We keep hearing the same thing from molecular biology labs: they want one bench instrument that warms or cools a batch of closed 1.5 ml microtubes while it shakes them. So please design us a heated microtube shaker. A run has to take at least three dozen tubes. The labs' written protocols fix the motion at a 3 mm orbit and 300 to 1,500 rpm. It should hold any temperature from 10 °C below the room up to 95 °C, and warm at 5 °C a minute or better up to 60 °C. People wear gloves, and they want to set temperature, time and speed and see all three at once.

It stands on a crowded bench under a shelf, so keep it within 270 mm wide, 360 mm deep and 180 mm high without tubes. One person has to carry it, so 12 kg at most. It mustn't wander at full speed, whether it's full or empty. Some labs run it overnight; reckon on 2,000 hours a year for five years. Tubes leak, so a spill must not reach the drive or the electrics, even with the tube holder off. The holder has to come off with one simple tool for washing, and the rest gets wiped with 70% ethanol.

Power is 230 V through a standard IEC 60320 C14 inlet. A fault in the controller must not be able to overheat it. We expect to sell 1,500 a year, and I need it to cost no more than €450 to make, assembled and tested. How you make it and who supplies it is up to you.

# The design

## What 1,500 rpm does to the bench

The tubes, their holder and whatever heats them all move on a 1.5 mm radius. At 1,500 rpm each kilogram pulls outwards with 0.0015 × 157² = 37 N. I estimate the moving mass at 2.15 kg: block and jacket 0.8, hot plate 0.3, heat sink 0.5, carrier 0.4, the rest 0.15. That gives 80 N turning 25 times a second. A 9.1 kg instrument on rubber feet holds about 9.1 × 9.81 × 0.5 = 45 N, so without balancing it walks.

Five years of 2,000 hours is 900 million turns. Whatever guides the platform must roll fully round.

Block and plate hold about 1.02 kg of aluminium. Warming them at 5 °C/min takes 1.02 × 900 × 5/60 = 77 W, before losses.

## Choosing the motion, the heat and the shell

| Question | Option | Result |
|---|---|---|
| Guide the platform | Eccentric and three idler cranks | Chosen: every tube traces the same circle, on full-turning ball bearings |
| | Crossed ball slides | Balls roll only 1.5 mm to and fro, always on the same spots |
| | Four 2 mm spring-steel rods | 300 MPa needs √(3 × 206,000 × 2 × 1.5/300) = 79 mm of length; base to carrier is 62, so height reaches the 180 limit |
| Heat and cool | Peltier modules riding with the plate | Chosen: reversing the current changes heating to cooling |
| | Resistance heater and fan | Cannot go below room temperature |
| | Fixed heat pump, flexible copper strap | 50 W over 50 mm at 20 K needs 320 mm² of copper, flexing at 25 Hz |
| Balance | One weight | Cancels the force, leaves 80 N × 48 mm = 3.8 N m of rocking |
| | Two opposed weights | Chosen: cancels both |
| Shell | Folded sheet | Needs a separate bezel, and has seams round the wet deck |
| | One moulding | Chosen: deck, console and vents in one piece |

The footprint puts the drive under the block, with the control board in front and the power supply behind. From the table up, the stack is base to 15 mm, motor 28 to 52, frame to 62, carrier 77 to 87, heat sink to 115, plate top at 127, jacket top at 163.

## Keeping the platform down

The platform's mass centre lies about 37 mm above the idlers' upper bearings. At full speed with 100 g of tubes, that lifts one idler with 2 × 3.14 N m/(3 × 0.06 m) = 35 N. Three springs pull the carrier down. Each is stretched 16 mm at 2.4 N/mm, so 38 N, and the weight adds 7 N per idler. The bearings therefore stay loaded one way.

Three cranks and an eccentric over-constrain the carrier. The idlers' lower bearings sit in rubber cups, which take up errors of throw and pitch and the carrier's growth when warm.

The counterweight gives 6,600 g mm at z = 69 mm, and the lower weight 3,265 g mm on the opposite side at z = 22. Against 2.15 kg × 1.5 mm = 3,225 g mm, about 3 N is left.

The carrier is aluminium. The same plate in steel would add 0.8 kg and 30 N.

## Forty wells and a flat joint

Eight by five wells at 16 mm pitch sit over two 40 mm modules side by side. Lids in line with their hinges need 17 mm, so at 16 they point diagonally, where the pitch is 22.6. I accept that to keep the plate at 126 × 108 mm.

Four M4 screws press the block on to the plate, and two dowels centre it. Six M3 screws clamp plate, modules and sink together; the outer four have insulating washers against heat leaking past the modules.

Two bimetal cut-outs sit in series with the modules, 120 °C on the plate and 80 °C on the sink. They open whatever the controller does.

A fan behind the left wall blows through a duct along the sink's fins, and the air leaves at the right.

## Closing the deck round a moving plate

The deck opening leaves at least 4 mm round the orbiting plate. A folded rubber boot closes it, with a bead in the plate's groove and a rim bonded to a kerb on the deck. Spills gather in the fold and overflow 1.5 mm below the plate's top. The boot stays in place with the block off. Liquid could then seep past the six clamp screws, and through the four tapped holes for the block screws, to the modules. So silicone fills the clamp screws' counterbores, flush with the plate, and a steel disc is glued under each tapped hole. The modules' edges are sealed too.

Off the deck's right side, spills would run down over the outlet slots. An edge 2.5 mm high stands there, from the rear wall to 12 mm in front of the first slot, and turns them forward over the nose. It lies outside the jacket's orbit, so drips from the jacket land inside it.

## Pieces at 1,500 a year

The €450 aim decides against a cast carrier: it would need tooling and still the same boring. Carrier and drive frame are laser-cut, and only their seats and holes are machined.

| Piece | Material | Process and what it asks |
|---|---|---|
| Housing, air duct | ABS V0 | Injection moulding; draft, even wall |
| Jacket; keys | PC; ABS | Injection moulding; no undercuts |
| Block, hot plate | Aluminium 6061-T6 | Milling; flat faces, stock drills, a tapered cutter for the wells' cones |
| Heat sink | Aluminium 6063-T6 | Extruded, sawn, faced |
| Carrier | Aluminium 6061-T6 | Laser blank; four seats bored in one set-up |
| Drive frame | Mild steel S235 | Laser blank; pilot and cup seats in one set-up |
| Base, weights | Mild steel S235 | Laser, then drilled and tapped |
| Fan bracket, port panel, console plate | Steel DC01 | Laser and brake; holes clear of bends |
| Eccentric, idler cranks | 11SMnPb30 | Turned; pins in offset soft jaws for equal throws |
| Boot; bearing cups | EPDM; NBR | Compression moulding |
| Hold-down springs | Spring steel | Coiled with hooks |
| Gasket, intake seal; window, badge | Foam; PC | Steel-rule die |
| Boards | FR4 | Etched and reflowed |

## Bought parts

Seven 608 bearings carry the eccentric's pin and the cranks; the motor has its own. The motor is a flat 24 V brushless type with a through shaft, 200 to 2,000 rpm. Modules, motor and fan draw 24 × (4.5 + 0.7 + 0.13) = 128 W from a 150 W supply. Inlet, mains switch, display, key switches, sensors and fasteners are catalogue items.

## Order of assembly

1. Fit feet, earth studs, port panel, inlet, switch, fan and duct to the base.
2. Build the drive: cups and bearings, motor, eccentric, weights, cranks, carrier. Screw it down on its spacers and hook on the springs.
3. Glue the four discs under the plate. Stack plate, sensors, foam, modules and sink, clamp them and fill the counterbores with silicone; screw the stack to the carrier.
4. Fit supply, control board and harnesses.
5. Build window, panel and console plate into the housing, plug in its lead and close it from below.
6. Button the boot into the plate and bond its rim.
7. Screw on the block; test earth, speed and temperature.

## Check against the brief

- **Three dozen tubes:** met, 40.
- **3 mm orbit, 300 to 1,500 rpm:** met by the 1.5 mm throw and the motor's range.
- **10 °C below room to 95 °C:** to be tested; I estimate 17 °C below, and it is rated to 105 °C.
- **5 °C/min to 60 °C:** to be tested; estimate 7 at 60 °C.
- **Three values visible:** met, three display rows.
- **Setting with gloves:** to be tested, on eight keys with centres at least 16 mm apart.
- **270 × 360 × 180 mm:** met, 240 × 321 × 163.
- **12 kg:** met, about 9.1 kg. The limit leaves room for a 2.8 kg steel base.
- **No wandering:** to be tested; about 3 N of 80 remains when empty, and less with tubes evenly spread.
- **10,000 hours:** to be tested. A 608, rated 3,300 N, lasts 900 million turns at 3,300/∛900 = 340 N; the idlers' see up to 45 + 35 = 80 N of thrust, which counts about double. The motor's own are bought for 300 N radial, but for what life must be asked of its maker. The boot's fold, the springs' hooks and the leads that cross the orbit are the doubts.
- **Spills and ethanol:** missed at the keys; the rest is to be tested, with the holder on and off. The plate has 6 + 4 + 2 = 12 through holes, and all are closed: six by silicone over the clamp screws, four by the discs, two by the pressed-in dowels. The raised edge on the deck's right is there to keep spills off the outlet slots. The keys are still open: 0.5 mm gaps round them lead to the panel board, so a rubber sheet must be added to seal them from behind.
- **Holder off with one tool:** met, a 3 mm hex key, though four screws at 11 turns each is slow.
- **230 V, C14:** met, by a 250 V C14 inlet and a 230 V supply.
- **Controller fault:** missed, as the 120 °C cut-out lets the plate pass its rated 105 °C, and closed tubes can then burst their lids and scald. Ordinary bimetal ones stray by some 5 °C either way, too much to open by 105 yet stay closed in a run at 95, so a limiter with its own sensor and switch, independent of the controller, must take its place; to be tested, with the sink's cut-out. Still to be worked out are its trip point between 95 and 105 °C, its circuit, and how its switch breaks the modules' 4.5 A.
- **€450:** not costed. Laser-cut plates, one bearing size and catalogue electrics serve it; quotes at 1,500 a year and the time to assemble and test are still to be summed.

Two more trade-offs: the block stops anywhere on its orbit, and the boot must be pulled from its groove before the housing lifts.

The model that follows doesn't have the limiter or the keys' seal yet. Its release waits for the costing and every test above, and first for three: the limiter with the heating stuck on; the seals with the holder off, the plate flooded and the keys wetted; the edge with water poured on the deck.

design.py (build123d, millimetres) builds the pieces and their assembly, and ends with product, the parts list, where each made piece names the folder of its shop programs. Its other words: bodies: what moves as one, the first standing still; joins: how the copies of a body hold; joints: a tree, each at 0 in the pose drawn; after: joints that move first; holds_by: the pair that keeps a setting, or hand, or load; loose: taken away before the rest moves; stops: copies that meet at the end of a range; loops: pins that close a linkage; followers: pushed along until they touch; springs: their two ends; order: each copy with the way it comes from, and how far; show: about six seconds of the product at work; comes_out: pulls right out; along: threaded on before the wire is fixed; pushed: stays until it is moved on; bends: pressed aside as the other moves; carries: the load of its use; yearly: how many are made in a year; spec: the ratings, loads, sizes and flows of such a product; harnesses: wires and cables with their ends, holds and runs, cut to length. Part 1 of 2:

FILE: design.py
"""Bench thermo shaker for 40 microtubes: a Peltier-heated block on a 3 mm orbit."""
from functools import cache
from math import asin, cos, degrees, radians, sin, tan

from build123d import *


# Housing
WIDTH, CORNER_X, DEPTH, REAR_BOW, WALL, EDGE_R = 240, 115, 315, 6, 3, 2.5
RIM_Z, DECK_Z, SIDE_LEAN, REAR_LEAN = 10, 123, 4, 8
NOSE = [(0.6, RIM_Z), (4, 30), (10.5, 50), (30, 82), (55, 106), (78, 119), (100, DECK_Z)]  # y, z of the front beside the console
ROOF, CROWN_R = [(45, 131.5), (195, 153.5), (325, 147)], 1350
BAY_X, BAY_Y, BAY_BOW, BAY_R = -67, 226, 5, 12
KERB, KERB_H, KERB_R = (162, 126), 1.5, 12
SPILL_EDGE, SPILL_EDGE_H, SPILL_EDGE_AT = (2.4, 145), 2.5, (109.2, 158.5)  # turns spills forward, clear of the outlet slots
OPENING, OPENING_R = (139, 119), 9.5
VENTS, VENT_W, VENT_H, VENT_PITCH, VENT_Y, VENT_Z = 20, 2, 64, 6.05, 157, 83
PORT = (60, 52)

# Console; places on it are (across, up) from the point where the panel plane touches its face
FACE_R, TILT, CONSOLE_STEP = 520, 18, 0.8
PANEL = Location((-31, 19, 89), (90 - TILT, 0, 0))
HOOD, HOOD_R = [(36, 143), (66, 133.5), (96, 120.5)], 13
CHEEK = Location((51, 0, RIM_Z), (0, -5.5, -5))
SCREEN, BEZEL, SCREEN_UP, SEAT = (80, 49), (92, 62), 14.5, 4.5
WINDOW, WINDOW_T = (88, 57), 1.5
KEY_PITCH, KEY_PLAY, KEY_LIFT, KEY_TRAVEL = 16, 0.5, 1.3, 0.3
SMALL_KEY, LARGE_KEY = (11.8, 10.2, 0.6), (13, 11.4, 1.5)  # width, height, fall of the face behind the panel plane
SMALL_KEYS = [((i - 2.5) * KEY_PITCH, -25) for i in range(6)]
LARGE_KEYS = [(-KEY_PITCH, -39), (KEY_PITCH, -39)]
BADGE, BADGE_T, BADGE_AT = (50, 10.5), 0.5, (-48, -66)
DISPLAY, DISPLAY_T, ROWS_UP = (84, 52), 6, [(0, SCREEN_UP + i * 13.8) for i in (1, 0, -1)]
PCB_T, PCB_DEPTH, PANEL_PCB, PANEL_PCB_UP = 1.6, 13, (112, 90), -3
DISPLAY_SCREWS = [(x, SCREEN_UP + y) for x in (-37, 37) for y in (-22.5, 22.5)]
PANEL_SCREWS, STANDOFF_H = [(-50, 28), (50, 28), (-50, -34), (50, -34), (0, -39)], 8
STAY_W, STAY_TOP, STAY_FLANGE, STAY_SCREW_X, STAY_HOLE, PLUG_WINDOW = 116, 121, 18, 40, 10.5, (28, 18)
STANDOFF_D, CLINCH_D, PANEL_PLUG, PANEL_TIE = 4.2, 5.4, (-20, -14), (-35, -45)
SWITCH_H, PLUNGER_D, PLUNGER_H = 3.5, 3.5, 7

# Block and jacket
THROW, AXIS_X, AXIS_Y = 1.5, 22, 161
PITCH, COLUMNS, ROWS = 16, 8, 5
WELL_D, WELL_STRAIGHT, WELL_CONE = 11.1, 9.5, 10.5  # for the 1.5 ml microtube: 10.8 under the rim, cone over the last 18
TIP_DRILLS, TIP_STEP = (7, 6.5, 6, 5.5, 5, 4.5), 0.5  # they follow the cone to the tube's tip, in place of a form drill
PLATE, PLATE_R, PLATE_T, PLATE_TOP = (126, 108), 4, 8.5, 127
BLOCK_W, BLOCK_H, FOOT_T = 78, 33.5, 4
JACKET, JACKET_STEP, SHOULDER_H, JACKET_WALL, JACKET_TOP = (137.5, 91), 2, 31, 2, 2.5
DIMPLE_D, DIMPLE_AT = 4, (0, -8)
FLANGE, FLANGE_BOW, FLANGE_H, FLANGE_GAP = (166, 120), 3, 6.5, 0.5
BLOCK_SCREWS = [(x, y) for y in (-50, 50) for x in (-48, 48)]
LIMITER_D = 6.4
PEGS, PEG_D, PEG_H, PEG_BORE, PEG_WEB = [(-32, -8), (32, 8)], 6, 8, 6.5, 2
DOWELS, DOWEL_D, DOWEL_L, DOWEL_PROUD = [(0, -28), (0, 28)], 4, 22, 5  # they centre the block on the plate, and the plate on the sink
DOWEL_SEAT, DOWEL_HOLE, DOWEL_MOUTH = DOWEL_D - 0.02, DOWEL_D + 0.2, 9
SEAL_D, SEAL_T = 7, 0.5  # discs under the hot plate, which close its tapped holes

# Boot between hot plate and deck
BOOT, BOOT_T, BOOT_RIM_T, FOLD_GAP, FOLD_W, FOLD_DROP = (156, 125), 0.9, 1, 0.8, 3.9, 8.7
GROOVE_W, GROOVE_DEPTH, GROOVE_DROP, BEAD_W = 1.5, 0.8, 2, 1.8

# Heat pump
MODULE, MODULE_T, MODULE_X, MODULE_LEADS, LEAD_RISE, FOAM_T = 40, 4, 28, 34, 0.9, 5  # the foam is drawn free
POCKET, POCKET_DEPTH, POCKET_R, RELIEF_PITCH = 40.7, 0.5, 3, 36.7
CUT_OUT, CUT_OUT_AT, PROBE, PROBE_AT, SINK_CUT_OUT_AT = (6.5, 15, 3.1), (28, -32.5), (4, 12, 3), (-28, -32.5), (-32, -12)
CHANNEL, CHANNEL_DEPTH, CHANNEL_Y, LEAD_DROP_Y = (7.5, 28), 5, -36, -46.5  # probe and cut-out are potted in the plate with their leads
END_SCREWS, MIDDLE_SCREWS = [(x, y) for x in (-54, 54) for y in (-14, 14)], [(0, -14), (0, 14)]  # on both sides of each module
CLAMP_SCREWS, CLAMP_SINK = END_SCREWS + MIDDLE_SCREWS, 5
SINK_H, SINK_BASE, SINK_WALL, SINK_FOOT, FIN_T, FIN_PITCH, FINS = 28, 6, 3, 11, 1.8, 7, 14
SINK_SCREWS = [(x, y) for x in (-48, 48) for y in (-59.5, 59.5)]

# Drive
BEARING_BORE, BEARING_D, BEARING_W, RING_D, RELIEF_D = 8, 22, 7, 12.5, 18  # ball bearing 608
SEAT_D, JOURNAL_D = BEARING_D + 0.03, BEARING_BORE - 0.02  # with room for retaining compound
CIRCLE_R = 60
IDLERS, SPRINGS = ([(CIRCLE_R * cos(radians(a)), CIRCLE_R * sin(radians(a))) for a in range(first, 360, 120)] for first in (0, 90))
CUP_SEAT, CUP_FLOOR, CUP_SQUEEZE = 27, 1, 0.2  # rubber cups take up errors of throw and pitch, and the carrier's growth when warm
SPRING_D, SPRING_WIRE, SPRING_COILS, SPRING_FREE = 10, 1.2, 13, 31  # 38 N each and the weight's 7 N, against 35 N that lift an idler at top speed
ANCHOR_EYE, SPRING_NOTCH = 7.5, 16
CARRIER, CARRIER_T, TONGUE, TONGUE_X, TIE_Y, BOND_AT = (120, 134), 10, (12, 22), 7, -82, (-36, -72)
CRANK_D, SHOULDER_D, PIN_L, PIN_TAP, TOMMY_D = 15, 11, 6.8, 9, 3
FRAME, FRAME_R, FRAME_T, FRAME_TOP = (130, 142), 15, 10, 62
LEGS, LEG_D = [(x, y) for x in (-50, 50) for y in (-56, 56)], 16
MOTOR_D, MOTOR_L, PILOT_D, SHAFT_D, SHAFT_L, MOTOR_SINK, MOTOR_PLUG = 56, 24, 25, 8, 21, 4.5, 12
MOTOR_SCREWS = [(x, y) for x in (-13.75, 13.75) for y in (-13.75, 13.75)]
HUB_D, HUB_PLAY, HUB_DROP, COLLAR_D, COLLAR_H, PIN_LEAD = 16, 0.04, 8, 20, 2, 0.6
# Radius, boss radius and bore of two opposed weights; together they cancel the platform's force and its rocking couple
UPPER_WEIGHT, LOWER_WEIGHT = (50.5, 14, HUB_D), (40, 12, SHAFT_D)
WEIGHT_T, WEIGHT_Z, LOWER_WEIGHT_Z = 10, 64, 17

# Base and what stands on it
BASE_T, BASE_GAP, SHEET_T, BEND_R, SHEET_CORNER = 5, 1.5, 1.5, 1.5, 3
FEET = [(x, y) for x in (-95, 95) for y in (45, 266)]
PILLARS = [(98, 92, 90), (-95, 286, 110), (95, 286, 110)]  # x, y, length
SUPPLY, SUPPLY_AT, HEADER_X, HEADER_H = (103, 62, 40), (-36, 266), 46.5, 19
SUPPLY_SCREWS = [(x, y) for x in (-35, 35) for y in (-22, 22)]
MAIN_PCB, MAIN_PCB_AT, SPACER_H = (150, 52), (-6, 63), 8
MAIN_SCREWS = [(x, y) for x in (-70, 70) for y in (-21, 21)]
FAN, FAN_T, FAN_PITCH, FAN_X, FAN_H = 60, 25, 50, -112.2, 70
DUCT = [(0, 106, 64, 0), (28, 104, 62, 0), (59, 100, 22, 18)]  # depth, clear width, clear height and rise of its sections
DUCT_WALL, DUCT_SCREWS, DUCT_BOSS, LEAD_NOTCH, LEAD_UP = 2, [(-61, 0), (61, 0)], 10, 9, -20
INTAKE, INTAKE_RIM, INTAKE_T = (84, 64), 12, 6  # the foam is drawn free
PORT_PANEL_W, BRACKET_FOOT, BRACKET_SCREWS = 72, 22, [(-24, 14), (24, 14)]
FAN_BRACKET, PORT_PANEL_H, PORT_T, PORT_TURN, INLET_AT, ROCKER_AT = (132, 115), 54, 2, 2.8, (-11, 27), (18, 27)
INLET_CUT, ROCKER_CUT = (27.4, 31.4), (13, 19.3)  # fused IEC 60320 C14 inlet; 19 x 13 rocker switch
INLET_DEPTH, INLET_TABS, ROCKER_DEPTH, ROCKER_TABS = 19, [(-7, 2), (7, 2), (0, 10)], 11, [(0, -4.5), (0, 4.5)]  # C14 from outside: live left, neutral right, earth above
STUDS, TIE_MOUNTS = [(72, 250), (94, 120)], [(-76, 205), (-76, 115), (48, 258)]
CLIP_AT, CLIP_BORE, CLIP_T, CLIP_W, CLIP_ARM = (82, 64), 7, 1.2, 10, 10

# Inside the mains switch; depths are from the rocker's pivot
ROCKER_SWING, ROCKER_UNDER, ROCKER_ROOM, STEM_D, STEM_L, STEM_PIN_D, STEM_PIN_DEPTH = 22, 1, (10.2, 17), 4.6, 5.6, 1, 5
BLADE, BLADE_TILT, BLADE_ROOM, KNIFE_DEPTH, CONTACT_R, HORNS = (6, 10, 0.5), 15, (11, 10), 8, 0.8, [(-2.5, 0), (2.5, 0)]
EAR_GAP, EAR_W, EAR_H = 1.3, 1.2, 4
CLICK_D, CLICK_SKIRT, CLICK_NOSE_R, CLICK_SEAT, CLICK_TRAVEL = 3.2, (1, 6), 1, 4.5, 0.5
CLICK_SPRING_D, CLICK_WIRE, CLICK_RATE, CLICK_FREE, CLICK_FITTED = 2.4, 0.4, 4.1, 7.7, 6

FLOOR = RIM_Z + BASE_T
GAP = MODULE_T - POCKET_DEPTH
SINK_TOP = PLATE_TOP - PLATE_T - GAP
CARRIER_Z = SINK_TOP - SINK_H - CARRIER_T
MOTOR_Z = FRAME_TOP - FRAME_T
HUB_FLOOR = MOTOR_Z + SHAFT_L - WEIGHT_Z
SPRING_L = CARRIER_Z - FLOOR - 2 * ANCHOR_EYE
CRANK_H = CARRIER_Z - FRAME_TOP
CLICK_REACH = (KNIFE_DEPTH * cos(radians(BLADE_TILT)) - BLADE[2] - CLICK_NOSE_R) / cos(radians(ROCKER_SWING / 2 + BLADE_TILT))
STEM, KNIFE = Rot(-ROCKER_SWING / 2, 0, 0), Pos(0, 0, -KNIFE_DEPTH)
SIDE_R = (DEPTH / 2) ** 2 / (WIDTH - 2 * CORNER_X)
REAR_R = CORNER_X**2 / (2 * REAR_BOW)
WALLS = [((s * (SIDE_R - WIDTH / 2), DEPTH / 2), SIDE_R, SIDE_LEAN) for s in (1, -1)] + [((0, DEPTH + REAR_BOW - REAR_R), REAR_R, REAR_LEAN)]
WELLS = [((i - (COLUMNS - 1) / 2) * PITCH, (j - (ROWS - 1) / 2) * PITCH) for j in range(ROWS) for i in range(COLUMNS)]
KEYS = [(at, SMALL_KEY) for at in SMALL_KEYS] + [(at, LARGE_KEY) for at in LARGE_KEYS]
MODULES = [(-MODULE_X, 0), (MODULE_X, 0)]
RELIEFS = [(x + a * RELIEF_PITCH / 2, y + b * RELIEF_PITCH / 2) for x, y in MODULES for a in (-1, 1) for b in (-1, 1)]
CARRIER_TAPPED = SINK_SCREWS + SPRINGS + [BOND_AT]
CHANNELS = [(x, CHANNEL_Y) for x, _ in (PROBE_AT, CUT_OUT_AT)]
FAN_SCREWS = [(x * FAN_PITCH / 2, y * FAN_PITCH / 2) for x in (-1, 1) for y in (-1, 1)]
FAN_HOLES = [(FAN - 3, [(0, 0)]), (5.3, FAN_SCREWS), (3.2, DUCT_SCREWS)]
DRIVE, ORBIT, FLIP = Pos(AXIS_X, AXIS_Y), Pos(AXIS_X + THROW, AXIS_Y), Rot(180, 0, 0)
FAN_STAND = Pos(FAN_X, AXIS_Y, FLOOR) * Rot(0, 0, -90)
PORT_STAND = Pos(*WALLS[2][0], FLOOR) * Rot(0, 0, -PORT_TURN) * Pos(0, REAR_R - WALL - 2) * Rot(0, 0, 180)
FAN_FACE, PORT_FACE = Rot(90 - SIDE_LEAN, 0, 0) * Pos(0, FAN_H), Rot(90 - REAR_LEAN, 0, 0)
UP = (Align.CENTER, Align.CENTER, Align.MIN)
CENTRE = [(0, 0)]
STAY_DEPTH = PCB_DEPTH + PCB_T + STANDOFF_H - SHEET_T
STAY = [(PANEL.position.Y + (z - PANEL.position.Z) * tan(radians(TILT)) + STAY_DEPTH / cos(radians(TILT)), z) for z in (FLOOR, STAY_TOP)]  # y, z of its corners
STAY_LOW, STAY_HIGH = ([(PANEL.position.X + s * STAY_SCREW_X, y + STAY_HOLE) for s in (-1, 1)] for y, _ in STAY)
BOSSES = [(x, y, FLOOR + length) for x, y, length in PILLARS] + [(x, y, STAY_TOP) for x, y in STAY_HIGH]


def rod(d, z0, z1, at=CENTRE):
    """Cylinders between two heights."""
    with BuildPart(mode=Mode.PRIVATE) as rods:
        with Locations(*[(x, y, min(z0, z1)) for x, y in at]):
            Cylinder(d / 2, abs(z1 - z0), align=UP)
    return rods.part


def drilled(d, z0, z1, at=CENTRE):
    """Blind holes from z0 to z1, with the cone of a 118 degree drill beyond."""
    tip = z1 + (1 if z1 > z0 else -1) * d / 2 / tan(radians(59))
    return revolved([(0, z0), (d / 2, z0), (d / 2, z1), (0, tip)], at)


def tapped(d, pitch, z0, z1, at=CENTRE):
    """Blind threads from z0 to z1, with three pitches of tap drill beyond."""
    return rod(d, z0, z1, at) + drilled(d - pitch, z0, z1 + (3 if z1 > z0 else -3) * pitch, at)


def revolved(profile, at=CENTRE):
    """Bodies turned about z from (radius, height) points."""
    with BuildPart(mode=Mode.PRIVATE) as body:
        with BuildSketch(Plane.XZ):
            Polygon(*profile, align=None)
        revolve(axis=Axis.Z)
    return Part() + [Pos(x, y) * body.part for x, y in at]


def slab(size, r, z0, z1, taper=0, at=(0, 0)):
    """A rounded rectangle at z0 that narrows by taper on its way to z1."""
    with BuildPart(mode=Mode.PRIVATE) as body:
        with BuildSketch(Plane.XY.offset(z0)):
            with Locations(at):
                RectangleRounded(*size[:2], r) if r else Rectangle(*size[:2])
        extrude(amount=abs(z1 - z0), dir=(0, 0, z1 - z0), taper=taper)
    return body.part


def grown(size, by):
    return size[0] + 2 * by, size[1] + 2 * by


def shared(part, first, *others):
    """The edges between the face at the first point and the faces at the others."""
    face, *rest = [min(part.faces(), key=lambda f: f.distance_to(p)) for p in (first, *others)]
    return [e for e in face.edges() if any(e.is_same(k) for f in rest for k in f.edges())]


# ---------------------------------------------------------------- housing
def leaning_wall(index, inset):
    """The cone that the left (0), right (1) or rear (2) wall lies on."""
    centre, r, lean = WALLS[index]
    return Pos(*centre, RIM_Z) * Rot(0, 0, -90) * Solid.make_cone(r - inset, r - inset - 160 * tan(radians(lean)), 160)


def bay_outline(z, left, back):
    x, y = BAY_X - left, BAY_Y + back
    with BuildSketch(Plane.XY.offset(z), mode=Mode.PRIVATE) as bay:
        with BuildLine():
            arc = ThreePointArc((x, y + BAY_BOW / 2), (10, y + BAY_BOW), (130, y - BAY_BOW / 2))
            Polyline(arc @ 1, (130, 0), (x, 0), arc @ 0)
        make_face()
        fillet(bay.vertices().group_by(Axis.X)[0].sort_by(Axis.Y)[-1], BAY_R + left)
    return bay.sketch


def body_form(inset):
    """Sloping nose, deck, and the crowned rim at left and rear."""
    crown = Axis((0, 0, ROOF[1][1] - CROWN_R), (0, 1, 0))
    slope = Edge.make_spline([Vector(p) for p in NOSE], [Vector(0.14, 1).normalized(), Vector(1, 0)])
    with BuildSketch(Plane.YZ) as roof:
        with BuildLine():
            arc = ThreePointArc(*[(y, z - inset) for y, z in ROOF])
            Polyline(arc @ 1, (ROOF[2][0], 85), (ROOF[0][0], 85), arc @ 0)
        make_face()
    with BuildPart() as body:
        revolve(roof.sketch.face().rotate(crown, -6), crown, 12)
        loft([bay_outline(DECK_Z + 45 * s, inset + 4.5 * s, inset + 1.5 * s) for s in (-1, 1)], mode=Mode.SUBTRACT)
        with BuildSketch(Plane.YZ.offset(-130)):
            with BuildLine():
                nose = Spline(*[slope @ (i / 8) + (slope % (i / 8)).cross(Vector(0, 0, inset)) for i in range(9)], tangents=(slope % 0, slope % 1))
                Polyline(nose @ 1, (340, DECK_Z - inset), (340, 0), (inset - 0.8, 0), nose @ 0)
            make_face()
        extrude(amount=260)
        add(slab((200, 100), 0, 0, 200, at=(-70, 0)), mode=Mode.SUBTRACT)
        for index in range(3):
            add(leaning_wall(index, inset), mode=Mode.INTERSECT)
        top, deck, front, bay = (0, 270, 153), (0, 160, DECK_Z), (80, 30, 82), [(-68, 140, 134), (-65, 227, 138), (30, 233, 139)]
        left, right, rear = (-115, 160, 80), (115, 160, 80), (0, 311, 80)
        fillet(shared(body.part, deck, *bay) + shared(body.part, (0, 70, 115), bay[0]), 2 + inset)
        edges = shared(body.part, rear, left, right) + shared(body.part, top, left, right, rear, *bay)
        fillet(edges + shared(body.part, right, bay[2], front, deck), EDGE_R - inset / 2)
    return body.part


def console_form(inset):
    """The raised console with its curved face and round shoulders."""
    centre = (PANEL * Pos(0, 0, -FACE_R)).position
    with BuildPart() as console:
        with BuildSketch(Plane.YZ.offset(-130)):
            with BuildLine():
                hood = ThreePointArc(*[(y - inset * 0.35, z - inset * 0.95) for y, z in HOOD])
                Polyline(hood @ 1, ((hood @ 1).X, 0), (-10, 0), (-10, (hood @ 0).Y), hood @ 0)
            make_face()
            with Locations((centre.Y, centre.Z)):
                Circle(FACE_R - inset, mode=Mode.INTERSECT)
        extrude(amount=260)
        split(bisect_by=Plane(CHEEK * Location(Plane.YZ)).offset(-inset), keep=Keep.BOTTOM)
        add(leaning_wall(0, inset - CONSOLE_STEP), mode=Mode.INTERSECT)
        top, face, left, right = (-30, 66, 133), (-30, 19, 89), (-113, 60, 80), (50, 60, 80)
        fillet(shared(console.part, top, left, right), HOOD_R - inset)
        fillet(shared(console.part, face, top, left, right), EDGE_R - inset / 2)
    return console.part


@cache
def housing_form(inset):
    return body_form(inset) + console_form(inset)


def vent_slots(side):
    with BuildPart(mode=Mode.PRIVATE) as slots:
        with BuildSketch(Plane.YZ.offset(side * 106)):
            with Locations((VENT_Y, VENT_Z)), GridLocations(VENT_PITCH, 0, VENTS, 1):
                SlotOverall(VENT_H, VENT_W, rotation=90)
        extrude(amount=side * 16)
    return slots.part


def port_notch():
    with BuildPart(mode=Mode.PRIVATE) as notch:
        with BuildSketch(Plane.XZ.offset(-8)):
            with Locations((0, -BASE_T - 1)):
                Trapezoid(PORT[0] + 4, PORT[1] + 1, 88, align=(Align.CENTER, Align.MIN))
        extrude(amount=16)
    return PORT_STAND * notch.part


def on_face(across, up):
    """A place on the console's curved face, about the panel plane."""
    return Pos(across, 0, -FACE_R) * Rot(-degrees(asin(up / FACE_R)), 0, 0) * Pos(0, 0, FACE_R)


def oval(w, h, z, at=(0, 0)):
    return Face(Wire([Edge.make_ellipse(w / 2, h / 2, Plane((*at, z)))]))


def console_openings():
    """The mitred bezel and the key holes."""
    with BuildPart(mode=Mode.PRIVATE) as openings:
        lips = [Face.make_rect(*grown(SCREEN, by), Plane((0, SCREEN_UP, z))) for by, z in ((-0.25, -SEAT), (0, 0.7 - SEAT))]
        loft(lips + [Face.make_rect(*BEZEL, Plane(on_face(0, SCREEN_UP)).offset(0.3))], ruled=True)
        for (x, y), (w, h, fall) in KEYS:  # the lower side of each hole flares so that a level slide draws
            w, h, z = w + 2 * KEY_PLAY, h + 2 * KEY_PLAY, -fall - WALL - 0.6
            loft([oval(w, h - 0.2, z, (x, y + 0.1)), oval(w + 0.1, h + 1.4, z + 4.6, (x, y - 0.7))])
    return PANEL * openings.part


@cache
def make_housing():
    with BuildPart() as housing:
        add(housing_form(0))
        add(slab(KERB, KERB_R, DECK_Z - 1, DECK_Z + KERB_H, 6, (AXIS_X, AXIS_Y)))
        add(slab(SPILL_EDGE, 0.8, DECK_Z - 4, DECK_Z + SPILL_EDGE_H, 3, SPILL_EDGE_AT))
        add(housing_form(WALL), mode=Mode.SUBTRACT)
        under = DECK_Z + KERB_H - WALL
        add(slab((KERB[0] - 2 * WALL, OPENING[1]), OPENING_R, under, DECK_Z - WALL - 1, -2, (AXIS_X, AXIS_Y)), mode=Mode.SUBTRACT)
        add(slab(OPENING, OPENING_R, under, DECK_Z + KERB_H + 1, -2, (AXIS_X, AXIS_Y)), mode=Mode.SUBTRACT)
        for x, y, z in BOSSES:  # cored for inserts
            add(revolved([(2.5, z), (4.5, z), (4.9, z + 40), (2.15, z + 40), (2.5, z + 8)], [(x, y)]) & housing_form(WALL / 2))
        add(PANEL * slab(grown(WINDOW, 0.3), 2, -SEAT, -2.6, -3, (0, SCREEN_UP)))  # the window's flat seat
        add(PANEL * slab(grown(WINDOW, 0.3), 2, -SEAT, -SEAT - 3, -3, (0, SCREEN_UP)), mode=Mode.SUBTRACT)
        add([console_openings(), vent_slots(1), vent_slots(-1), port_notch()], mode=Mode.SUBTRACT)
    return housing.part


def make_boot():
    """Closes the deck round the hot plate: a bead in the plate's groove, a fold that takes the orbit, and a rim bonded to the kerb.
    What runs off the block gathers in the fold, and overflows on to the deck below the plate's top."""
    rim, x = DECK_Z + KERB_H - PLATE_TOP, PLATE[0] / 2
    with BuildPart() as boot:
        with BuildSketch(Plane.XZ):
            with Locations((x + FOLD_GAP + FOLD_W / 2, 0)):
                SlotOverall(2 * FOLD_DROP, FOLD_W, rotation=90)
                SlotOverall(2 * (FOLD_DROP - BOOT_T), FOLD_W - 2 * BOOT_T, rotation=90, mode=Mode.SUBTRACT)
            split(bisect_by=Plane.XZ.offset(-rim), keep=Keep.TOP)
            with Locations((x - GROOVE_DEPTH, -GROOVE_DROP)):
                RectangleRounded(GROOVE_DEPTH + FOLD_GAP + BOOT_T, BEAD_W, 0.3, align=(Align.MIN, Align.CENTER))
        sweep(path=slab(PLATE, PLATE_R, 0, 1).faces().sort_by(Axis.Z)[0].outer_wire())
        throat = FOLD_GAP + FOLD_W - BOOT_T
        add(slab(BOOT, KERB_R - 1, rim, rim + BOOT_RIM_T) - slab(grown(PLATE, throat), PLATE_R + throat, rim, rim + BOOT_RIM_T))
    return boot.part


def make_window():
    return slab(WINDOW, 2, 0, WINDOW_T)


def make_badge():
    with BuildPart() as badge:
        with BuildSketch():
            Ellipse(BADGE[0] / 2, BADGE[1] / 2)
        extrude(amount=BADGE_T)
    return badge.part


def make_key(size):
    """An oval cap about the panel plane; its flange lies behind the wall and its socket on the switch's plunger."""
    w, h, fall = size
    crown, flange, seat = 1.2 - fall, -fall - WALL - KEY_LIFT, PLUNGER_H - PCB_DEPTH
    with BuildPart() as key:
        loft([oval(w, h, flange), oval(w - 0.2, h - 0.2, crown)])
        fillet(key.edges().sort_by(Axis.Z)[-1], 0.9)
        extrude(oval(w + 2, h + 2, flange), amount=-1)
        loft([oval(w - 2.4, h - 2.4, flange - 1), oval(w - 2.6, h - 2.6, crown - 1.4)], mode=Mode.SUBTRACT)
        grip = (PLUNGER_D - 0.1) / 2
        add(revolved([(grip, seat - 2.5), (2.6, seat - 2.5), (2.7, crown - 1), (1.2, crown - 1), (1.25, seat), (grip, seat)]))
        add(slab((0.7, 6), 0, seat - 2.5, seat, 1), mode=Mode.SUBTRACT)  # slit, so that the socket springs
    return key.part


# ---------------------------------------------------------------- block
def flange_outline(z, inset):
    x, y = FLANGE[0] / 2 - inset, FLANGE[1] / 2 - inset
    with BuildSketch(Plane.XY.offset(z), mode=Mode.PRIVATE) as outline:
        with BuildLine():
            for s in (-1, 1):
                ThreePointArc((-s * x, s * y), (0, s * (y + FLANGE_BOW)), (s * x, s * y))
                Line((s * x, s * y), (s * x, -s * y))
        make_face()
        fillet(outline.vertices(), 3 - inset)
    return outline.sketch


def jacket_form(inset):
    """Flange, tall wall and stepped top; inset by the wall, it is the room for the block."""
    under = JACKET_TOP if inset else 0
    with BuildPart(mode=Mode.PRIVATE) as form:
        loft([flange_outline(FLANGE_GAP, inset), flange_outline(FLANGE_H - under, inset + 0.2)])
        add(slab(grown(JACKET, -inset), 3 - inset, FLANGE_H - under, SHOULDER_H - under, 1))
        add(slab(grown(JACKET, -inset - JACKET_STEP - 0.5), 3 - inset, SHOULDER_H - under, BLOCK_H + JACKET_TOP - under, 2))
        if not inset:
            for z, r in ((FLANGE_H, 1.5), (SHOULDER_H, 0.6), (BLOCK_H + JACKET_TOP, 1)):
                fillet(form.faces().filter_by(Plane.XY).filter_by_position(Axis.Z, z - 0.1, z + 0.1)[0].outer_wire().edges(), r)
    return form.part


@cache
def make_jacket():
    top, mouth = BLOCK_H + JACKET_TOP, WELL_D / 2 + 0.2
    with BuildPart() as jacket:
        add(jacket_form(0))
        add(jacket_form(JACKET_WALL), mode=Mode.SUBTRACT)
        add(revolved([(0, BLOCK_H), (mouth, BLOCK_H), (mouth + 0.05, top - 0.6), (mouth + 0.65, top), (0, top)], WELLS), mode=Mode.SUBTRACT)
        add(rod(LIMITER_D, 0, FLANGE_H, BLOCK_SCREWS), mode=Mode.SUBTRACT)
        add(revolved([(1.2, BLOCK_H - PEG_H), (PEG_D / 2 - 0.1, BLOCK_H - PEG_H), (PEG_D / 2, BLOCK_H), (1.1, BLOCK_H)], PEGS))
        add(revolved([(0, top - 0.4), (DIMPLE_D / 4, top - 0.4), (DIMPLE_D / 2, top), (0, top)], [DIMPLE_AT]), mode=Mode.SUBTRACT)
    return jacket.part


def cone_depth(d):
    """How deep in a well its cone has this diameter."""
    return WELL_STRAIGHT + (WELL_D - d) / 2 / tan(radians(WELL_CONE))


@cache
def make_block():
    well, depth = [(0, 0), (WELL_D / 2 + 0.3, 0), (WELL_D / 2, 0.3), (WELL_D / 2, WELL_STRAIGHT)], cone_depth(TIP_DRILLS[0])
    for d in TIP_DRILLS:
        well += [(d / 2, depth), (d / 2, cone_depth(d - TIP_STEP))]
        depth = cone_depth(d - TIP_STEP) + TIP_STEP / 2 / tan(radians(59))
    well.append((0, well[-1][1] + well[-1][0] / tan(radians(59))))
    with BuildPart() as block:
        add(slab(PLATE, 0, 0, FOOT_T))
        add(slab((PLATE[0], BLOCK_W), 0, FOOT_T, BLOCK_H))
        fillet(block.edges().filter_by(Axis.Z).filter_by(lambda e: e.length < FOOT_T + 1), 2)
        add(revolved([(r, BLOCK_H - depth) for r, depth in well], WELLS), mode=Mode.SUBTRACT)
        add([drilled(DOWEL_HOLE, 0, DOWEL_PROUD + 1, DOWELS), revolved([(0, 0), (DOWEL_MOUTH / 2, 0), (0, DOWEL_MOUTH / 2)], DOWELS)], mode=Mode.SUBTRACT)
        add(rod(4.5, 0, FOOT_T, BLOCK_SCREWS), mode=Mode.SUBTRACT)
        seat = BLOCK_H - PEG_H
        add([rod(PEG_BORE, seat, BLOCK_H, PEGS), rod(3.2, 0, seat, PEGS), rod(PEG_BORE, 0, seat - PEG_WEB, PEGS)], mode=Mode.SUBTRACT)
    return block.part


# ---------------------------------------------------------------- heat pump
def make_hot_plate():
    with BuildPart() as plate:
        add(slab(PLATE, PLATE_R, -PLATE_T, 0))
        groove = -GROOVE_DROP - GROOVE_W / 2, -GROOVE_DROP + GROOVE_W / 2
        add(slab(grown(PLATE, 1), 0, *groove) - slab(grown(PLATE, -GROOVE_DEPTH), PLATE_R - GROOVE_DEPTH, *groove), mode=Mode.SUBTRACT)
        add([rod(DOWEL_SEAT, -PLATE_T, 0, DOWELS), *[slab(CHANNEL, POCKET_R, -PLATE_T, CHANNEL_DEPTH - PLATE_T, at=p) for p in CHANNELS]], mode=Mode.SUBTRACT)
        add([rod(4, -PLATE_T, 0, BLOCK_SCREWS), rod(3.4, -PLATE_T, 0, CLAMP_SCREWS), rod(8, -CLAMP_SINK, 0, CLAMP_SCREWS)], mode=Mode.SUBTRACT)
        add([slab((POCKET, POCKET), POCKET_R, -PLATE_T, POCKET_DEPTH - PLATE_T, at=p) for p in MODULES], mode=Mode.SUBTRACT)  # they locate the greased modules
        add(rod(2 * POCKET_R, -PLATE_T, POCKET_DEPTH - PLATE_T, RELIEFS), mode=Mode.SUBTRACT)
    return plate.part


def make_foam():
    """A closed frame with windows for the modules, and holes for screws, dowels and leads; the leads press into its underside."""
    with BuildPart() as foam:
        with BuildSketch():
            RectangleRounded(*PLATE, PLATE_R)
            with Locations(*MODULES):
                Rectangle(MODULE + 1, MODULE + 1, mode=Mode.SUBTRACT)
            with Locations(*[(x * 0.95, y) for x, y in END_SCREWS]):
                SlotOverall(10, 4.5, mode=Mode.SUBTRACT)
            with Locations(*MIDDLE_SCREWS, *DOWELS, *[(x, LEAD_DROP_Y) for x, _ in CHANNELS]):
                Circle(FOAM_T / 2, mode=Mode.SUBTRACT)
        extrude(amount=FOAM_T / 2, both=True)
    return foam.part


@cache
def sink_profile():
    half = PLATE[1] / 2
    with BuildSketch(mode=Mode.PRIVATE) as profile:
        Rectangle(2 * half, SINK_BASE, align=(Align.CENTER, Align.MAX))
        with GridLocations(FIN_PITCH, 0, FINS, 1):
            Rectangle(FIN_T, SINK_H - 1, align=(Align.CENTER, Align.MAX))
        with GridLocations(2 * half - SINK_WALL, 0, 2, 1):
            Rectangle(SINK_WALL, SINK_H, align=(Align.CENTER, Align.MAX))
        with Locations((0, -SINK_H)), GridLocations(2 * half + SINK_FOOT, 0, 2, 1):
            Rectangle(SINK_FOOT, SINK_WALL, align=(Align.CENTER, Align.MIN))
        fillet([v for v in profile.vertices() if v.Y < -1], 0.6)
    return profile.sketch


def make_sink():
    with BuildPart() as sink:
        extrude(Plane.YZ * sink_profile(), amount=PLATE[0] / 2, both=True)
        add([rod(3, -SINK_BASE, 0, CLAMP_SCREWS), rod(DOWEL_HOLE, -SINK_BASE, 0, DOWELS), rod(4.5, -SINK_H, 0, SINK_SCREWS)], mode=Mode.SUBTRACT)
    return sink.part


def leaded(size, way, pitch=2):
    """A flat bought part that hangs below z = 0, and its two leads along the (y, z) points."""
    with BuildPart() as unit:
        add(slab(size, 0, -size[2], 0))
        for x in (-pitch / 2, pitch / 2):
            with BuildLine() as lead:
                points = [(x, y, z) for y, z in way]
                FilletPolyline(*points, radius=1.5) if len(way) > 2 else Line(*points)
            with BuildSketch(Plane.XZ.offset(-way[0][0])):
                with Locations((x, way[0][1])):
                    Circle(0.8)
            sweep(path=lead.wire())
    return unit.part


def make_module():
    z = LEAD_RISE - MODULE_T
    return leaded((MODULE, MODULE, MODULE_T), [(0, z), (-PLATE[1] / 2, z)], MODULE_LEADS)


def potted(size, y):
    """Its leads follow the plate's channel, so that they take its temperature, then drop to the sink and leave at the front."""
    high, low, drop = -size[2] / 2, LEAD_RISE - GAP - CHANNEL_DEPTH, LEAD_DROP_Y - y
    return leaded(size, [(0, high), (drop, high), (drop, low), (-PLATE[1] / 2 - y, low)])


# ---------------------------------------------------------------- drive
@cache
def carrier_outline():
    with BuildSketch(mode=Mode.PRIVATE) as outline:
        RectangleRounded(*CARRIER, 6)
        with Locations((TONGUE_X, -CARRIER[1] / 2)):  # the leads are tied to this tongue
            Rectangle(*TONGUE, align=(Align.CENTER, Align.MAX))
        fillet([v for v in outline.vertices() if abs(v.X - TONGUE_X) < TONGUE[0]], 3)
        with Locations(IDLERS[0]):
            Circle(BEARING_D / 2 + 4)
        with Locations(BOND_AT):  # lug for the earth wire
            Circle(7)
        with Locations((TONGUE_X, TIE_Y)), GridLocations(TONGUE[0] + 3, 0, 2, 1):  # notches keep the tie on
            Circle(3, mode=Mode.SUBTRACT)
    return outline.sketch


def make_carrier():
    seats = CENTRE + IDLERS
    with BuildPart() as carrier:
        extrude(carrier_outline(), amount=CARRIER_T)
        add([rod(SEAT_D, 0, BEARING_W, seats), rod(RELIEF_D, 0, CARRIER_T, seats), rod(4, 0, CARRIER_T, CARRIER_TAPPED)], mode=Mode.SUBTRACT)
    return carrier.part


@cache
def frame_outline():
    with BuildSketch(mode=Mode.PRIVATE) as outline:
        RectangleRounded(*FRAME, FRAME_R)
        with Locations(IDLERS[0]):
            Circle(CUP_SEAT / 2 + 5.5)
        with PolarLocations(CIRCLE_R + SPRING_NOTCH, 3, 90):  # the springs are hooked on through these notches
            SlotOverall(3 * SPRING_NOTCH, SPRING_NOTCH, mode=Mode.SUBTRACT)
        with Locations(*IDLERS):
            Circle(RELIEF_D / 2, mode=Mode.SUBTRACT)
    return outline.sketch


def make_frame():
    with BuildPart() as frame:
        extrude(frame_outline(), amount=-FRAME_T)
        add([rod(CUP_SEAT, -BEARING_W - CUP_FLOOR, 0, IDLERS), rod(PILOT_D, -FRAME_T, 0), rod(5, -FRAME_T, 0, LEGS)], mode=Mode.SUBTRACT)
        add([rod(4.5, -FRAME_T, 0, MOTOR_SCREWS), rod(8, -MOTOR_SINK, 0, MOTOR_SCREWS)], mode=Mode.SUBTRACT)
    return frame.part


def make_cup():
    """NBR of 50 Shore A, drawn free; the outer ring stands on its floor."""
    bore, outside, hole = BEARING_D / 2 - CUP_SQUEEZE, CUP_SEAT / 2 + CUP_SQUEEZE, RELIEF_D / 2 + 0.25
    with BuildPart() as cup:
        add(revolved([(hole, -CUP_FLOOR), (outside - 0.6, -CUP_FLOOR), (outside, 0), (outside, BEARING_W), (bore + 0.5, BEARING_W), (bore, BEARING_W - 1), (bore, 0), (hole, 0)]))
    return cup.part


def make_spring():
    """Its hooks lie in the eyes of two anchors; it keeps both bearings of each idler loaded one way."""
    return make_ring(SPRING_D - 2 * SPRING_WIRE, SPRING_D, 0, SPRING_L)


def make_crank():
    pin = [(THROW, 0)]
    with BuildPart() as crank:
        add([rod(JOURNAL_D, -PIN_L, 0), rod(SHOULDER_D, 0, 1), rod(CRANK_D, 1, CRANK_H - 1)])
        add([rod(SHOULDER_D, CRANK_H - 1, CRANK_H, pin), rod(JOURNAL_D, CRANK_H, CRANK_H + PIN_L, pin)])
        chamfer(crank.edges().sort_by(Axis.Z)[0:1] + crank.edges().sort_by(Axis.Z)[-1:], 0.3)
        add([tapped(4, 0.7, -PIN_L, PIN_TAP - PIN_L), tapped(4, 0.7, CRANK_H + PIN_L, CRANK_H + PIN_L - PIN_TAP, pin)], mode=Mode.SUBTRACT)
        add(Pos(0, 0, CRANK_H / 2) * Rot(90, 0, 0) * rod(TOMMY_D, -CRANK_D, CRANK_D), mode=Mode.SUBTRACT)  # a bar in it holds the crank for its screws
    return crank.part


def cross_hole(d):
    """For the set screw, at half the height of a weight."""
    return Pos(0, 0, WEIGHT_T / 2) * Rot(0, 90, 0) * rod(d, 0, HUB_D)


def make_eccentric():
    """The floor of its bore stands on the shaft's end; the pin has no shoulder, so that the idlers alone set the carrier's height."""
    collar = WEIGHT_T + COLLAR_H
    with BuildPart() as eccentric:
        add([rod(HUB_D - HUB_PLAY, -HUB_DROP, WEIGHT_T), rod(COLLAR_D, WEIGHT_T, collar), rod(JOURNAL_D, collar, CARRIER_Z - WEIGHT_Z + PIN_L, [(THROW, 0)])])
        chamfer(eccentric.edges().sort_by(Axis.Z)[0:1] + eccentric.edges().sort_by(Axis.Z)[-1:], PIN_LEAD)
        add([rod(SHAFT_D, -HUB_DROP, HUB_FLOOR), cross_hole(4.2)], mode=Mode.SUBTRACT)
    return eccentric.part


def weight_outline(radius, boss):
    with BuildSketch(mode=Mode.PRIVATE) as outline:
        Circle(radius)
        split(bisect_by=Plane.YZ, keep=Keep.BOTTOM)
        Circle(boss)
        fillet([v for v in outline.vertices() if abs(v.X) < 0.1], 3)
    return outline.sketch


def make_weight(radius, boss, bore):
    with BuildPart() as weight:
        extrude(weight_outline(radius, boss), amount=WEIGHT_T)
        add([rod(bore, 0, WEIGHT_T), cross_hole(4)], mode=Mode.SUBTRACT)
    return weight.part


# ---------------------------------------------------------------- base and brackets
def spots(place, points):
    return [tuple((place * Pos(*p)).position)[:2] for p in points]


CLIP_SCREW = (CLIP_AT[0] + CLIP_ARM, CLIP_AT[1])
BASE_CLEAR = {5.5: spots(DRIVE, LEGS), 4.5: [p[:2] for p in PILLARS] + STAY_LOW, 3.4: spots(Pos(*SUPPLY_AT), SUPPLY_SCREWS), 4: STUDS}
BASE_TAPPED = {4: FEET + spots(FAN_STAND, BRACKET_SCREWS) + spots(PORT_STAND, BRACKET_SCREWS) + spots(DRIVE, SPRINGS) + [CLIP_SCREW],
               3: spots(Pos(*MAIN_PCB_AT), MAIN_SCREWS)}


@cache
def base_outline():
    inset = WALL + BASE_GAP
    with BuildSketch(mode=Mode.PRIVATE) as outline:
        with Locations((0, inset + 0.5)):
            Rectangle(WIDTH, DEPTH + REAR_BOW, align=(Align.CENTER, Align.MIN))
        for centre, r, _ in WALLS:
            with Locations(Pos(*centre) * Rot(0, 0, -90)):
                Circle(r - inset, mode=Mode.INTERSECT)
        fillet(outline.vertices(), 4)
    return outline.sketch


def make_base():
    with BuildPart() as base:
        extrude(base_outline(), amount=BASE_T)
        add([rod(d, 0, BASE_T, at) for d, at in [*BASE_CLEAR.items(), *BASE_TAPPED.items()]], mode=Mode.SUBTRACT)
    return base.part


def bent_sheet(outside, width, t=SHEET_T):
    """A strip along x, bent to the (y, z) points of its outer face."""
    with BuildPart(mode=Mode.PRIVATE) as strip:
        with BuildSketch(Plane.YZ):
            with BuildLine():
                FilletPolyline(*outside, radius=BEND_R + t)
                offset(amount=t, side=Side.RIGHT)
            make_face()
        extrude(amount=width / 2, both=True)
        fillet([e for e in strip.edges() if abs(e.length - t) < 0.01], SHEET_CORNER)
    return strip.part


def make_fan_bracket():
    """Leans with the left wall, so that the fan draws room air through the slots."""
    with BuildPart() as bracket:
        add(bent_sheet([(BRACKET_FOOT, 0), (0, 0), tuple((FAN_FACE * Pos(0, FAN_BRACKET[1] - FAN_H)).position)[1:]], FAN_BRACKET[0]))
        add(rod(4.5, 0, SHEET_T, BRACKET_SCREWS), mode=Mode.SUBTRACT)
        add([FAN_FACE * rod(d, -SHEET_T, 0, at) for d, at in FAN_HOLES], mode=Mode.SUBTRACT)
    return bracket.part


def make_intake_foam():
    return slab(grown(INTAKE, INTAKE_RIM), 3, 0, INTAKE_T) - slab(INTAKE, 3, 0, INTAKE_T)


def duct_form(wall):
    """The air's room, or with a wall the duct's outside; the steep floor needs more height for the same wall."""
    with BuildPart(mode=Mode.PRIVATE) as form:
        for (z, w, h, rise), (later, lower) in zip(DUCT, ((0, 0), (0.5, 0), (0, 0.6))):
            with BuildSketch(Plane.XY.offset(z + later * wall)):
                with Locations((0, rise - lower * wall / 2)):
                    RectangleRounded(w + 2 * wall, h + (2 + lower) * wall, 2 + wall)
        loft(ruled=True)
    return form.part


def lead_notch():
    return slab((8, LEAD_NOTCH), 0, 0, LEAD_NOTCH, 2, (-DUCT[0][1] / 2, LEAD_UP))


def make_duct():
    """Encloses the fan and aims its air at the fins, across the gap that the orbit needs."""
    with BuildPart() as duct:
        add([duct_form(DUCT_WALL), slab((2 * DUCT_SCREWS[1][0] + 10, 12), 4, 0, DUCT_WALL, 2)])
        add(revolved([(0, 0), (3.3, 0), (3.1, DUCT_BOSS), (0, DUCT_BOSS)], DUCT_SCREWS))
        add([duct_form(0), lead_notch(), revolved([(0, 0), (1.2, 0), (1.1, DUCT_BOSS), (0, DUCT_BOSS)], DUCT_SCREWS)], mode=Mode.SUBTRACT)
    return duct.part


def make_port_panel():
    with BuildPart() as panel:
        add(bent_sheet([(BRACKET_FOOT, 0), (0, 0), tuple((PORT_FACE * Pos(0, PORT_PANEL_H)).position)[1:]], PORT_PANEL_W, PORT_T))
        add(rod(4.5, 0, PORT_T, BRACKET_SCREWS), mode=Mode.SUBTRACT)
        add([PORT_FACE * slab(size, 0, -PORT_T, 0, at=at) for size, at in ((INLET_CUT, INLET_AT), (ROCKER_CUT, ROCKER_AT))], mode=Mode.SUBTRACT)
    return panel.part


def make_console_plate():
    """Carries the panel board, and ties the console to the base."""
    (y0, z0), (y1, z1) = STAY
    with BuildPart() as plate:
        add(Pos(PANEL.position.X, 0) * bent_sheet([(y0 + STAY_FLANGE, z0), *STAY, (y1 + STAY_FLANGE, z1)], STAY_W))
        add([rod(CLINCH_D, z0, z0 + SHEET_T, STAY_LOW), rod(4.5, z1 - SHEET_T, z1, STAY_HIGH)], mode=Mode.SUBTRACT)
        add([PANEL * cut for cut in (rod(STANDOFF_D, -STAY_DEPTH, -STAY_DEPTH - SHEET_T, PANEL_SCREWS),
                                     slab(PLUG_WINDOW, 3, -STAY_DEPTH, -STAY_DEPTH - SHEET_T, at=PANEL_PLUG))], mode=Mode.SUBTRACT)
    return plate.part


def make_board(size, screws, up=0):
    with BuildPart() as board:
        add(slab(size, 0, 0, PCB_T, at=(0, up)))
        add(rod(3.2, 0, PCB_T, screws), mode=Mode.SUBTRACT)
    return board.part


def make_main_board():
    return make_board(MAIN_PCB, MAIN_SCREWS)


def make_panel_board():
    return make_board(PANEL_PCB, PANEL_SCREWS + DISPLAY_SCREWS, PANEL_PCB_UP)


# ---------------------------------------------------------------- bought parts
def make_screw(d, length, head_d, head_h, key=0):
    """With a key size it has a hexagon socket."""
    with BuildPart() as screw:
        add([rod(d, -length, 0), rod(head_d, 0, head_h)])
        fillet(screw.edges().sort_by(Axis.Z)[-1], head_h * (0.12 if head_h >= d else 0.6))
        if key:
            with BuildSketch(Plane.XY.offset(head_h)):
                RegularPolygon(key / 2, 6, major_radius=False)
            extrude(amount=-0.55 * head_h, mode=Mode.SUBTRACT)
    return screw.part


def make_ring(bore, outside, z0, z1):
    return rod(outside, z0, z1) - rod(bore, z0, z1)


def make_hexagon(d, flats, length, stud=0):
    """A nut, or a spacer with a stud at its lower end."""
    with BuildPart() as hexagon:
        with BuildSketch():
            RegularPolygon(flats / 2, 6, major_radius=False)
        extrude(amount=length)
        add(rod(d, length - min(length - bool(stud), 10), length), mode=Mode.SUBTRACT)
        if stud:
            add(rod(d, -stud, 0))
    return hexagon.part


def make_foot():
    return revolved([(2.1, 0), (12.5, 0), (11, -RIM_Z), (4.5, -RIM_Z), (4.5, -4), (2.1, -4)])


def make_motor():
    with BuildPart() as motor:
        add([rod(MOTOR_D, -MOTOR_L, 0), rod(PILOT_D - 0.05, 0, 2), slab((14, 6), 0, -MOTOR_PLUG - 4, 4 - MOTOR_PLUG, at=(0, -MOTOR_D / 2))])
        add([rod(SHAFT_D + 0.04, -MOTOR_L, 2), rod(4, -8, 0, MOTOR_SCREWS)], mode=Mode.SUBTRACT)
    return motor.part


def make_pin(d, z0, z1):
    pin = rod(d, z0, z1)
    return chamfer(pin.edges().filter_by(GeomType.CIRCLE), d / 10)


def make_shaft():
    tail, flat = LOWER_WEIGHT_Z - MOTOR_Z, SHAFT_D / 2 + 0.5
    return make_pin(SHAFT_D - 0.01, tail, SHAFT_L) - [slab((2, SHAFT_D), 0, z, z + way * WEIGHT_T, at=(-way * flat, 0)) for z, way in ((SHAFT_L, -1), (tail, 1))]


def make_anchor():
    with BuildPart() as anchor:
        with BuildSketch():
            RegularPolygon(3.5, 6, major_radius=False)
        extrude(amount=2.5)
        add(rod(4, -BASE_T, ANCHOR_EYE + 2))
        add(Pos(0, 0, ANCHOR_EYE - 1) * Rot(90, 0, 0) * rod(2, -3, 3), mode=Mode.SUBTRACT)
    return anchor.part


def make_clip():
    """A P-clip along y, with its screw on the +x side."""
    r = CLIP_BORE / 2 + CLIP_T
    with BuildPart() as clip:
        with BuildSketch(Plane.XZ):
            Rectangle(CLIP_ARM + CLIP_W / 2, 2 * CLIP_T, align=Align.MIN)
            with Locations((0, r)):
                Circle(r)
                Circle(CLIP_BORE / 2, mode=Mode.SUBTRACT)
        extrude(amount=CLIP_W / 2, both=True)
        add(rod(4.3, 0, 2 * CLIP_T, [(CLIP_ARM, 0)]), mode=Mode.SUBTRACT)
    return clip.part


def make_fan():
    with BuildPart() as fan:
        add(slab((FAN, FAN), 4, 0, FAN_T))
        add([rod(FAN - 3, 0, FAN_T), rod(4.3, 0, FAN_T, FAN_SCREWS)], mode=Mode.SUBTRACT)
        add([rod(26, 0, 3), rod(8, 0, 16), slab((FAN - 2, 3), 0, 0, 3), slab((3, FAN - 2), 0, 0, 3)])
    return fan.part


def make_impeller():
    with BuildPart() as impeller:
        add(rod(26, 3.5, FAN_T - 2))
        with Locations((0, 0, 14)), PolarLocations(19, 7):
            Box(16, 1, 18, rotation=(40, 0, 0))
        add(rod(8.05, 0, 16), mode=Mode.SUBTRACT)
    return impeller.part


def make_supply():
    with BuildPart() as supply:
        add([slab(SUPPLY, 0, 0, 10), slab((SUPPLY[0] - 24, SUPPLY[1]), 0, 10, SUPPLY[2])])
        add([slab((8.5, 12), 0, 10, HEADER_H, at=(s * HEADER_X, 0)) for s in (-1, 1)])
        add(rod(3, 0, 5, SUPPLY_SCREWS), mode=Mode.SUBTRACT)
    return supply.part

def snap_in(cut, depth, bezel, tabs):
    """A panel part: bezel in front, body in the cut-out, four barbs behind the sheet, 4.8 mm tabs at the back."""
    w, h = grown(cut, -0.1)
    with BuildPart(mode=Mode.PRIVATE) as unit:
        add([slab(grown(cut, 1.2), 1, 0, bezel), slab((w, h), 0, -depth, 0)])
        add([slab((3, h + 1.2), 0, -PORT_T, -PORT_T - 1.4, 25, (x, 0)) for x in (-w / 4, w / 4)])
        add([slab((0.8, 4.8), 0, -depth - 8, -depth, at=at) for at in tabs])
    return unit.part


def make_inlet():
    with BuildPart() as inlet:
        add(snap_in(INLET_CUT, INLET_DEPTH, 2.5, INLET_TABS))
        with BuildSketch(Plane.XY.offset(2.5)) as mouth:
            with Locations((0, 5.5)):
                Rectangle(24.5, 16.5)
            chamfer(mouth.vertices().group_by(Axis.Y)[-1], 5)
        extrude(amount=-17, mode=Mode.SUBTRACT)
        add([slab((2, 4), 0, -15, z, at=(x, y)) for x, y, z in ((-7, 3.5, -2.5), (7, 3.5, -2.5), (0, 7.5, 0.5))])
        add(slab((24, 8), 1, 2.5, 3.3, at=(0, -9.5)))  # fuse drawer
    return inlet.part


def make_mains_switch():
    """Two ledges stop the rocker. The first tab ends in the knife edge with its horns, the second in the fixed contact; the other dome is the blade's rest."""
    mouth, well, floor, swing = ROCKER_ROOM[1] / 2, BLADE_ROOM[0] / 2, -BLADE_ROOM[1], radians(ROCKER_SWING)
    with BuildPart() as switch:
        add(snap_in(ROCKER_CUT, ROCKER_DEPTH, 2, ROCKER_TABS))
        with BuildSketch(Plane.YZ):
            on_ledge = [(y, y * tan(swing) - ROCKER_UNDER / cos(swing)) for y in (-mouth, -well)]
            Polygon((-mouth, 2), *on_ledge, (-well, floor), (-0.6, floor), (0, -KNIFE_DEPTH), (0.6, floor), (well, floor),
                    (well, -ROCKER_UNDER), (mouth, -ROCKER_UNDER), (mouth, 2), align=None)
        extrude(amount=ROCKER_ROOM[0] / 2, both=True, mode=Mode.SUBTRACT)
        add([slab((1, 0.8), 0, floor, 1 - KNIFE_DEPTH, at=p) for p in HORNS])
        with Locations(*[KNIFE * Rot(tilt, 0, 0) * Pos(*tab, -CONTACT_R) for tab, tilt in zip(ROCKER_TABS, (BLADE_TILT, -BLADE_TILT))]):
            Sphere(CONTACT_R)
        add(Rot(0, 90, 0) * rod(2.05, -6, 6), mode=Mode.SUBTRACT)
    return switch.part


def make_rocker():
    with BuildPart() as rocker:
        with BuildSketch(Plane.YZ):
            Polygon((-7.5, -ROCKER_UNDER), (7.5, -ROCKER_UNDER), (7.2, 2.5), (0, 2.8), (-6, 5.2), align=None)
        extrude(amount=5, both=True)
        add([Rot(0, 90, 0) * rod(2, -6, 6), STEM * rod(STEM_D, -STEM_L, 0), STEM * Pos(0, 0, -STEM_PIN_DEPTH) * Rot(0, 90, 0) * rod(STEM_PIN_D, -3.5, 3.5)])
        add(STEM * rod(CLICK_D + 0.1, -STEM_L, CLICK_FITTED - CLICK_SEAT), mode=Mode.SUBTRACT)
    return rocker.part


def make_rocker_plunger():
    """Slides in the rocker's stem; its greased nose climbs the blade, and tips it over the knife edge."""
    with BuildPart() as plunger:
        add([rod(CLICK_D, -CLICK_SKIRT[0], -CLICK_SKIRT[1]), rod(2 * CLICK_NOSE_R, -CLICK_SKIRT[1], -CLICK_REACH - CLICK_NOSE_R)])
        fillet(plunger.edges().sort_by(Axis.Z)[0], CLICK_NOSE_R)
        add(rod(CLICK_SPRING_D + 0.1, -CLICK_SEAT, 0), mode=Mode.SUBTRACT)
    return plunger.part


def make_rocker_spring():
    return make_ring(CLICK_SPRING_D - 2 * CLICK_WIRE, CLICK_SPRING_D, 0, CLICK_FITTED)


def make_contact_blade():
    """A see-saw on the knife edge, kept in place by the horns in its notches; the rocker's pins take it over by its ears, even if the contact sticks."""
    with BuildPart() as blade:
        with BuildSketch():
            Rectangle(*BLADE[:2])
            with Locations(*HORNS):
                Rectangle(EAR_GAP, EAR_GAP, mode=Mode.SUBTRACT)
        extrude(amount=BLADE[2])
        with GridLocations(BLADE[0] - BLADE[2], EAR_GAP + EAR_W, 2, 2):
            Box(BLADE[2], EAR_W, EAR_H, align=UP)
    return blade.part


def make_key_switch():
    return slab((6, 6), 0, 0, SWITCH_H) - rod(PLUNGER_D + 0.06, 1.5 - KEY_TRAVEL, SWITCH_H) - rod(4.6, 1.5 - KEY_TRAVEL, 2.5)


def make_plunger():
    return rod(PLUNGER_D, 1.5, PLUNGER_H) + rod(4.5, 1.5, 2.5)
